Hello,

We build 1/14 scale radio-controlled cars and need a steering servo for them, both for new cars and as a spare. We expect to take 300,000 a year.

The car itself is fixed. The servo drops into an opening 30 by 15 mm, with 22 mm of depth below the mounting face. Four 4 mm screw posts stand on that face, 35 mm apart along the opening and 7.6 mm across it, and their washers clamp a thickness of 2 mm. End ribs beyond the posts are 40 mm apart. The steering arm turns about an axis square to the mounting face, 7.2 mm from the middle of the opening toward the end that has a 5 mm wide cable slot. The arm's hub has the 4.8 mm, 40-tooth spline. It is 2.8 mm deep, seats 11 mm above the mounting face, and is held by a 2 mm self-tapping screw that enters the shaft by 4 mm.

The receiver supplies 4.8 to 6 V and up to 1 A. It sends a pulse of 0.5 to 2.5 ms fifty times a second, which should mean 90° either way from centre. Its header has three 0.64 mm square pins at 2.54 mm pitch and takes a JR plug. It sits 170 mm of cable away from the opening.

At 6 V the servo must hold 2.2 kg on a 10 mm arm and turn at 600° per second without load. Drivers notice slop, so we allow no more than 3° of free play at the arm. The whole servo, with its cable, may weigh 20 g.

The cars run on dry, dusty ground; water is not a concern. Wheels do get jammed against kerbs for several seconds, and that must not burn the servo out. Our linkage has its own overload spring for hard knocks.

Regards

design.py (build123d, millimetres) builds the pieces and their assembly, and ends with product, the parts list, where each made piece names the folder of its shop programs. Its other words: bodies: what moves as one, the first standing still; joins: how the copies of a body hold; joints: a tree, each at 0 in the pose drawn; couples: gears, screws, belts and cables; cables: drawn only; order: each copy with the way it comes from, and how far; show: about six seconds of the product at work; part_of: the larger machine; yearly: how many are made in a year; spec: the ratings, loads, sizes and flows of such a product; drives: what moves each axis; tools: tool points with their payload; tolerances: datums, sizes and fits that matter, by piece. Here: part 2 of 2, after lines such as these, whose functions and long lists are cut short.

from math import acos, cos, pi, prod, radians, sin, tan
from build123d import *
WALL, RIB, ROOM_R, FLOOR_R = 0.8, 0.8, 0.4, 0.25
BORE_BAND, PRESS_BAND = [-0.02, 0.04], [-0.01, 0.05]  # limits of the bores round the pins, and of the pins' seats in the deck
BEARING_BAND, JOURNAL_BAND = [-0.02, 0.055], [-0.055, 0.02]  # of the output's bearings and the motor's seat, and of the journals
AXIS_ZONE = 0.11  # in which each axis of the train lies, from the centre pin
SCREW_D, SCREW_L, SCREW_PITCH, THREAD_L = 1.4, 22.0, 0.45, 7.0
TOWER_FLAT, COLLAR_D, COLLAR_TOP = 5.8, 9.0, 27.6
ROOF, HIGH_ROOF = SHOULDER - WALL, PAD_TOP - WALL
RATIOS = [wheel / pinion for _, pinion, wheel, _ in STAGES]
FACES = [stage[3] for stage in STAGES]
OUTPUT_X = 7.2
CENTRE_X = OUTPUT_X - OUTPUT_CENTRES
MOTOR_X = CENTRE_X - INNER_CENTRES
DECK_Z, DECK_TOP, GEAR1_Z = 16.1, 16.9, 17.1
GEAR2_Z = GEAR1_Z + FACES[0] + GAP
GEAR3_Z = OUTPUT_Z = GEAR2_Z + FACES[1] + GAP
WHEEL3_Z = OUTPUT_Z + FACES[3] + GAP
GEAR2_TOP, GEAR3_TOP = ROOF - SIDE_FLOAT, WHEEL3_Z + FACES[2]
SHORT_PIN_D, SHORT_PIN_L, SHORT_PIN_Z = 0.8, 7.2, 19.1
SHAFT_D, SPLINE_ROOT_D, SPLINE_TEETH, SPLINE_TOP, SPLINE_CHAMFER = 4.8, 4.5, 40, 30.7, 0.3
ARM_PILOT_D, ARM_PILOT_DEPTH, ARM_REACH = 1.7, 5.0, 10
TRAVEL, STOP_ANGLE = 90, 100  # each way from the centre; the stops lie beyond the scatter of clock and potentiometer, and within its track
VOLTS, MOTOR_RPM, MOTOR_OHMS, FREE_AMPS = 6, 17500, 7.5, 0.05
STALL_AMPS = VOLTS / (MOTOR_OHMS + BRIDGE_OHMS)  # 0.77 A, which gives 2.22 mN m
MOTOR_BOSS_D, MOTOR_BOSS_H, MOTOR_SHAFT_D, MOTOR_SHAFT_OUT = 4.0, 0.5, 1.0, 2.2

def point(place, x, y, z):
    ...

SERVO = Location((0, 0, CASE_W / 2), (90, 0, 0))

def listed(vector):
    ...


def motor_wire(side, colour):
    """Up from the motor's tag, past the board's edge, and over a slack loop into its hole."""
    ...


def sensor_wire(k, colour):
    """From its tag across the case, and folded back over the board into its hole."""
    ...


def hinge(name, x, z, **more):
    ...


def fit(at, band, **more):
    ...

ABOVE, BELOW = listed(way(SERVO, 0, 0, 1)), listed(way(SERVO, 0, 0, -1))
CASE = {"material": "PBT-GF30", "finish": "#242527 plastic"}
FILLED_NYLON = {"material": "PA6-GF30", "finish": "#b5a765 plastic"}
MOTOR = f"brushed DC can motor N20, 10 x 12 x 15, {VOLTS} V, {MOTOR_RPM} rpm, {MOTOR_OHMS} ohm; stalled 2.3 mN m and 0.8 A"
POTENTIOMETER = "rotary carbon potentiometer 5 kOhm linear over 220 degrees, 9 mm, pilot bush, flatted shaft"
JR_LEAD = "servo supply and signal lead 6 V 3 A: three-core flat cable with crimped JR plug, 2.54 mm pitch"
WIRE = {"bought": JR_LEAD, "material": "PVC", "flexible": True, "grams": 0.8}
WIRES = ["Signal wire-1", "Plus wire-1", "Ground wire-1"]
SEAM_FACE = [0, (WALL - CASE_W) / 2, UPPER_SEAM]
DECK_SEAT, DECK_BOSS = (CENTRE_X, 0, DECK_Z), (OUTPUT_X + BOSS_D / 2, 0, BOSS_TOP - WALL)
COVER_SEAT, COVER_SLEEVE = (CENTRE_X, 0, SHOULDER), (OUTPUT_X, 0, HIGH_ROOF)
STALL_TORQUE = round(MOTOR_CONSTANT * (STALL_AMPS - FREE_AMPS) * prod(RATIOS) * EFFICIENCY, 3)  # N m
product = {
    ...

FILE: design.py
    "pieces": {
        "Gear cover": {"folder": "gear_cover", **CASE},
        "Middle case": {"folder": "middle_case", **CASE},
        "Bottom cover": {"folder": "bottom_cover", **CASE},
        "Output gear": {"folder": "output_gear", **FILLED_NYLON},
        "Gear 3": {"folder": "gear_3", **FILLED_NYLON},
        "Gear 2": {"folder": "gear_2", **FILLED_NYLON},
        "Gear 1": {"folder": "gear_1", "material": "acetal (POM)", "finish": "white plastic"},
        "Motor pinion": {"folder": "motor_pinion", "material": "brass C360", "finish": "brass"},
        "Control board": {"folder": "control_board", "material": "FR4", "finish": "green plastic"},
        "Centre pin": {"bought": "hardened and ground steel pin 1 x 12", "material": "bearing steel 100Cr6", "finish": "steel", "grams": 0.07},
        "Short pin": {"bought": "hardened and ground steel pin 0.8 x 7.2", "material": "bearing steel 100Cr6", "finish": "steel", "grams": 0.03},
        "Motor": {"bought": MOTOR, "material": "steel", "finish": "zinc steel", "grams": 4.9},
        "Motor shaft": {"bought": MOTOR, "material": "steel", "finish": "steel", "grams": 0.1},
        "Potentiometer": {"bought": POTENTIOMETER, "material": "PBT-GF30", "finish": "#b8642c plastic", "grams": 0.6},
        "Potentiometer shaft": {"bought": POTENTIOMETER, "material": "steel", "finish": "steel", "grams": 0.2},
        "Case screw": {"bought": "thread-forming pan head screw for plastics 1.4 x 22, cross recess", "material": "steel", "finish": "blackened steel", "grams": 0.26,
                       "threads": [{"male": True, "d": SCREW_D, "pitch": -SCREW_PITCH, "from": [0, 0, THREAD_L - SCREW_L], "to": [0, 0, -SCREW_L]}]},
        "Signal wire": {**WIRE, "finish": "#f2a52b plastic"},
        "Plus wire": {**WIRE, "finish": "#cc2620 plastic"},
        "Ground wire": {**WIRE, "finish": "#54363a plastic"},
        "Plug housing": {"bought": JR_LEAD, "material": "PA6", "finish": "#2c2d2f plastic", "grams": 0.25},
        "Plug contact": {"bought": JR_LEAD, "material": "phosphor bronze", "finish": "nickel", "grams": 0.08},
    },
    "bodies": {
        "case": ["Middle case-1"],
        "output": ["Output gear-1", "Potentiometer shaft-1"],
        "gear 3": ["Gear 3-1"],
        "gear 2": ["Gear 2-1"],
        "gear 1": ["Gear 1-1"],
        "rotor": ["Motor shaft-1", "Motor pinion-1"],
    },
    "joins": [
        ["Centre pin-1", "Middle case-1", "press"],
        ["Short pin-1", "Middle case-1", "press"],
        ["Motor pinion-1", "Motor shaft-1", "press"],
        ["Motor-1", "Middle case-1", "glue"],
        ["Potentiometer-1", "Middle case-1", "glue"],
        ["Potentiometer shaft-1", "Output gear-1", "press"],  # on the crush ribs; the flats key it, and it is shut in between sensor and gear
        *[[wire, "Control board-1", "solder"] for wire in WIRES],
    ],
    "joints": [
        hinge("output", OUTPUT_X, COLLAR_TOP, range=[-TRAVEL, TRAVEL]),
        hinge("gear 3", CENTRE_X, GEAR3_TOP),
        hinge("gear 2", MOTOR_X, GEAR2_TOP),
        hinge("gear 1", CENTRE_X, GEAR1_Z),
        hinge("rotor", MOTOR_X, DECK_Z),
    ],
    "couples": [
        {"follows": "gear 3", "drive": "output", "ratio": -RATIOS[3], "between": ["Gear 3-1", "Output gear-1"]},
        {"follows": "gear 2", "drive": "gear 3", "ratio": -RATIOS[2], "between": ["Gear 2-1", "Gear 3-1"]},
        {"follows": "gear 1", "drive": "gear 2", "ratio": -RATIOS[1], "between": ["Gear 1-1", "Gear 2-1"]},
        {"follows": "rotor", "drive": "gear 1", "ratio": -RATIOS[0], "between": ["Motor pinion-1", "Gear 1-1"]},
    ],
    "drives": [{"joint": "output", "by": ["Motor-1", "Motor shaft-1"], "rated": STALL_TORQUE / 3, "peak": STALL_TORQUE, "speed": 600, "brake": False}],
    # The payload is the stall rating, 2.2 kg on a 10 mm arm: it is held, with nothing left to speed it up. The working load is a third of it.
    "tools": [{"on": "Output gear-1", "at": listed(point(SERVO, OUTPUT_X + ARM_REACH, 0, SPLINE_TOP)), "payload_kg": 2.2}],
    # Supply: 4.8 to 6 V from the car's receiver, 0.1 A running and 0.77 A stalled, by the lead's plus and ground wires to J1.
    # 3.3 V, 5 mA: regulator U2, for the controller U1 and the potentiometer.
    # Command: pulses of 0.5 to 2.5 ms on the signal wire, to U1, whose clock is trimmed to 2%; the tester writes the neutral into it by pad TP1.
    # Motor: H-bridge of four MOSFETs, Q1 to Q4 (4 A; it drives either way, brakes or coasts), from J2 by the two motor wires.
    # Potentiometer: from J3 by the three sensor wires, wiper to U1's converter. There is no holding brake or stop button; without pulses the motor coasts.
    # U1's program is not part of this design; it must coast for 10 us between two states of the bridge,
    # and cut the duty to a third (0.5 W) once the wiper has stood still for 2 s at full drive
    "cables": [
        motor_wire(1, "red plastic"), motor_wire(-1, "black plastic"),
        sensor_wire(0, "red plastic"), sensor_wire(1, "white plastic"), sensor_wire(2, "black plastic"),
    ],
    # Teeth, pins and bearings get a PTFE-filled lithium grease as they go in. An anvil backs the potentiometer while the output gear is pushed on.
    # Motor and potentiometer go in with their wires on (15 and 24 mm); these are soldered to the board beside the case, and fold in as it is laid on its posts.
    # None of this is a step of its own
    "order": [
        {"put": ["Middle case-1"]},
        {"put": ["Potentiometer-1", "Potentiometer shaft-1"], "from": BELOW, "travel": 25},
        {"group": "motor", "steps": [{"put": ["Motor-1", "Motor shaft-1"]}, {"put": ["Motor pinion-1"], "from": ABOVE, "travel": 5}]},
        {"put": ["@motor"], "from": BELOW, "travel": 20},
        {"put": ["Gear 1-1"], "path": [[0.3, 0, 0], [0, -10, 0]]},
        {"put": ["Centre pin-1", "Short pin-1"], "from": ABOVE, "travel": 14},
        {"put": ["Gear 2-1"], "from": ABOVE, "travel": 12},
        {"put": ["Output gear-1"], "from": ABOVE, "travel": 12},
        {"put": ["Gear 3-1"], "from": ABOVE, "travel": 14},
        {"put": ["Gear cover-1"], "from": ABOVE, "travel": 16},
        {"group": "board", "steps": [
            {"put": ["Control board-1"]},
            {"put": [*WIRES, "Plug housing-1", "Plug contact-1", "Plug contact-2", "Plug contact-3"], "from": ABOVE, "travel": 5}]},
        {"put": ["@board"], "from": BELOW, "travel": 15},
        {"put": ["Bottom cover-1"], "from": BELOW, "travel": 12},
        {"put": [f"Case screw-{k}" for k in (1, 2, 3, 4)], "from": BELOW, "travel": 26},
    ],
    "show": [
        {"move": {"output": 45}, "seconds": 0.8},
        {"move": {"output": -45}, "seconds": 1.2},
        {"move": {"output": TRAVEL}, "seconds": 1.4},
        {"move": {"output": -TRAVEL}, "seconds": 1.8},
        {"move": {"output": 0}, "seconds": 1.0},
    ],
    # The fits that set the meshes are held closer than the rest of each moulding, and are measured from the centre pin's seat
    "tolerances": {
        "Middle case": {"datums": [SEAM_FACE, listed(DECK_SEAT), listed(DECK_BOSS)], "features": [
            fit(DECK_SEAT, PRESS_BAND),
            fit(DECK_BOSS, JOURNAL_BAND, position=AXIS_ZONE),
            fit((MOTOR_X, 0, SHORT_PIN_Z + WALL), PRESS_BAND, position=AXIS_ZONE),
            fit((MOTOR_X, 0, DECK_Z + MOTOR_BOSS_H), BEARING_BAND, position=AXIS_ZONE)]},
        "Gear cover": {"datums": [SEAM_FACE, listed(COVER_SEAT), listed(COVER_SLEEVE)], "features": [
            fit(COVER_SEAT, BORE_BAND),
            fit(COVER_SLEEVE, BEARING_BAND, position=AXIS_ZONE)]},
        "Output gear": {"features": [fit((0, 0, WALL), BEARING_BAND), fit((SHAFT_D / 2, 0, HIGH_ROOF - OUTPUT_Z), JOURNAL_BAND)]},
        "Gear 3": {"features": [fit((0, 0, FACES[3]), BORE_BAND)]},
        "Gear 2": {"features": [fit((0, 0, WHEEL3_Z - GEAR2_Z), BORE_BAND)]},
        "Gear 1": {"features": [fit((0, 0, FACES[0]), BORE_BAND)]},
    },
    # The 17.8 g include the inner wires and the grease, which are not weighed as pieces
    "spec": {"grams": 17.8, "volts": VOLTS, "watts": round(VOLTS * STALL_AMPS, 1), "loads": [{"joint": "output", "newton_metres": STALL_TORQUE}]},
}
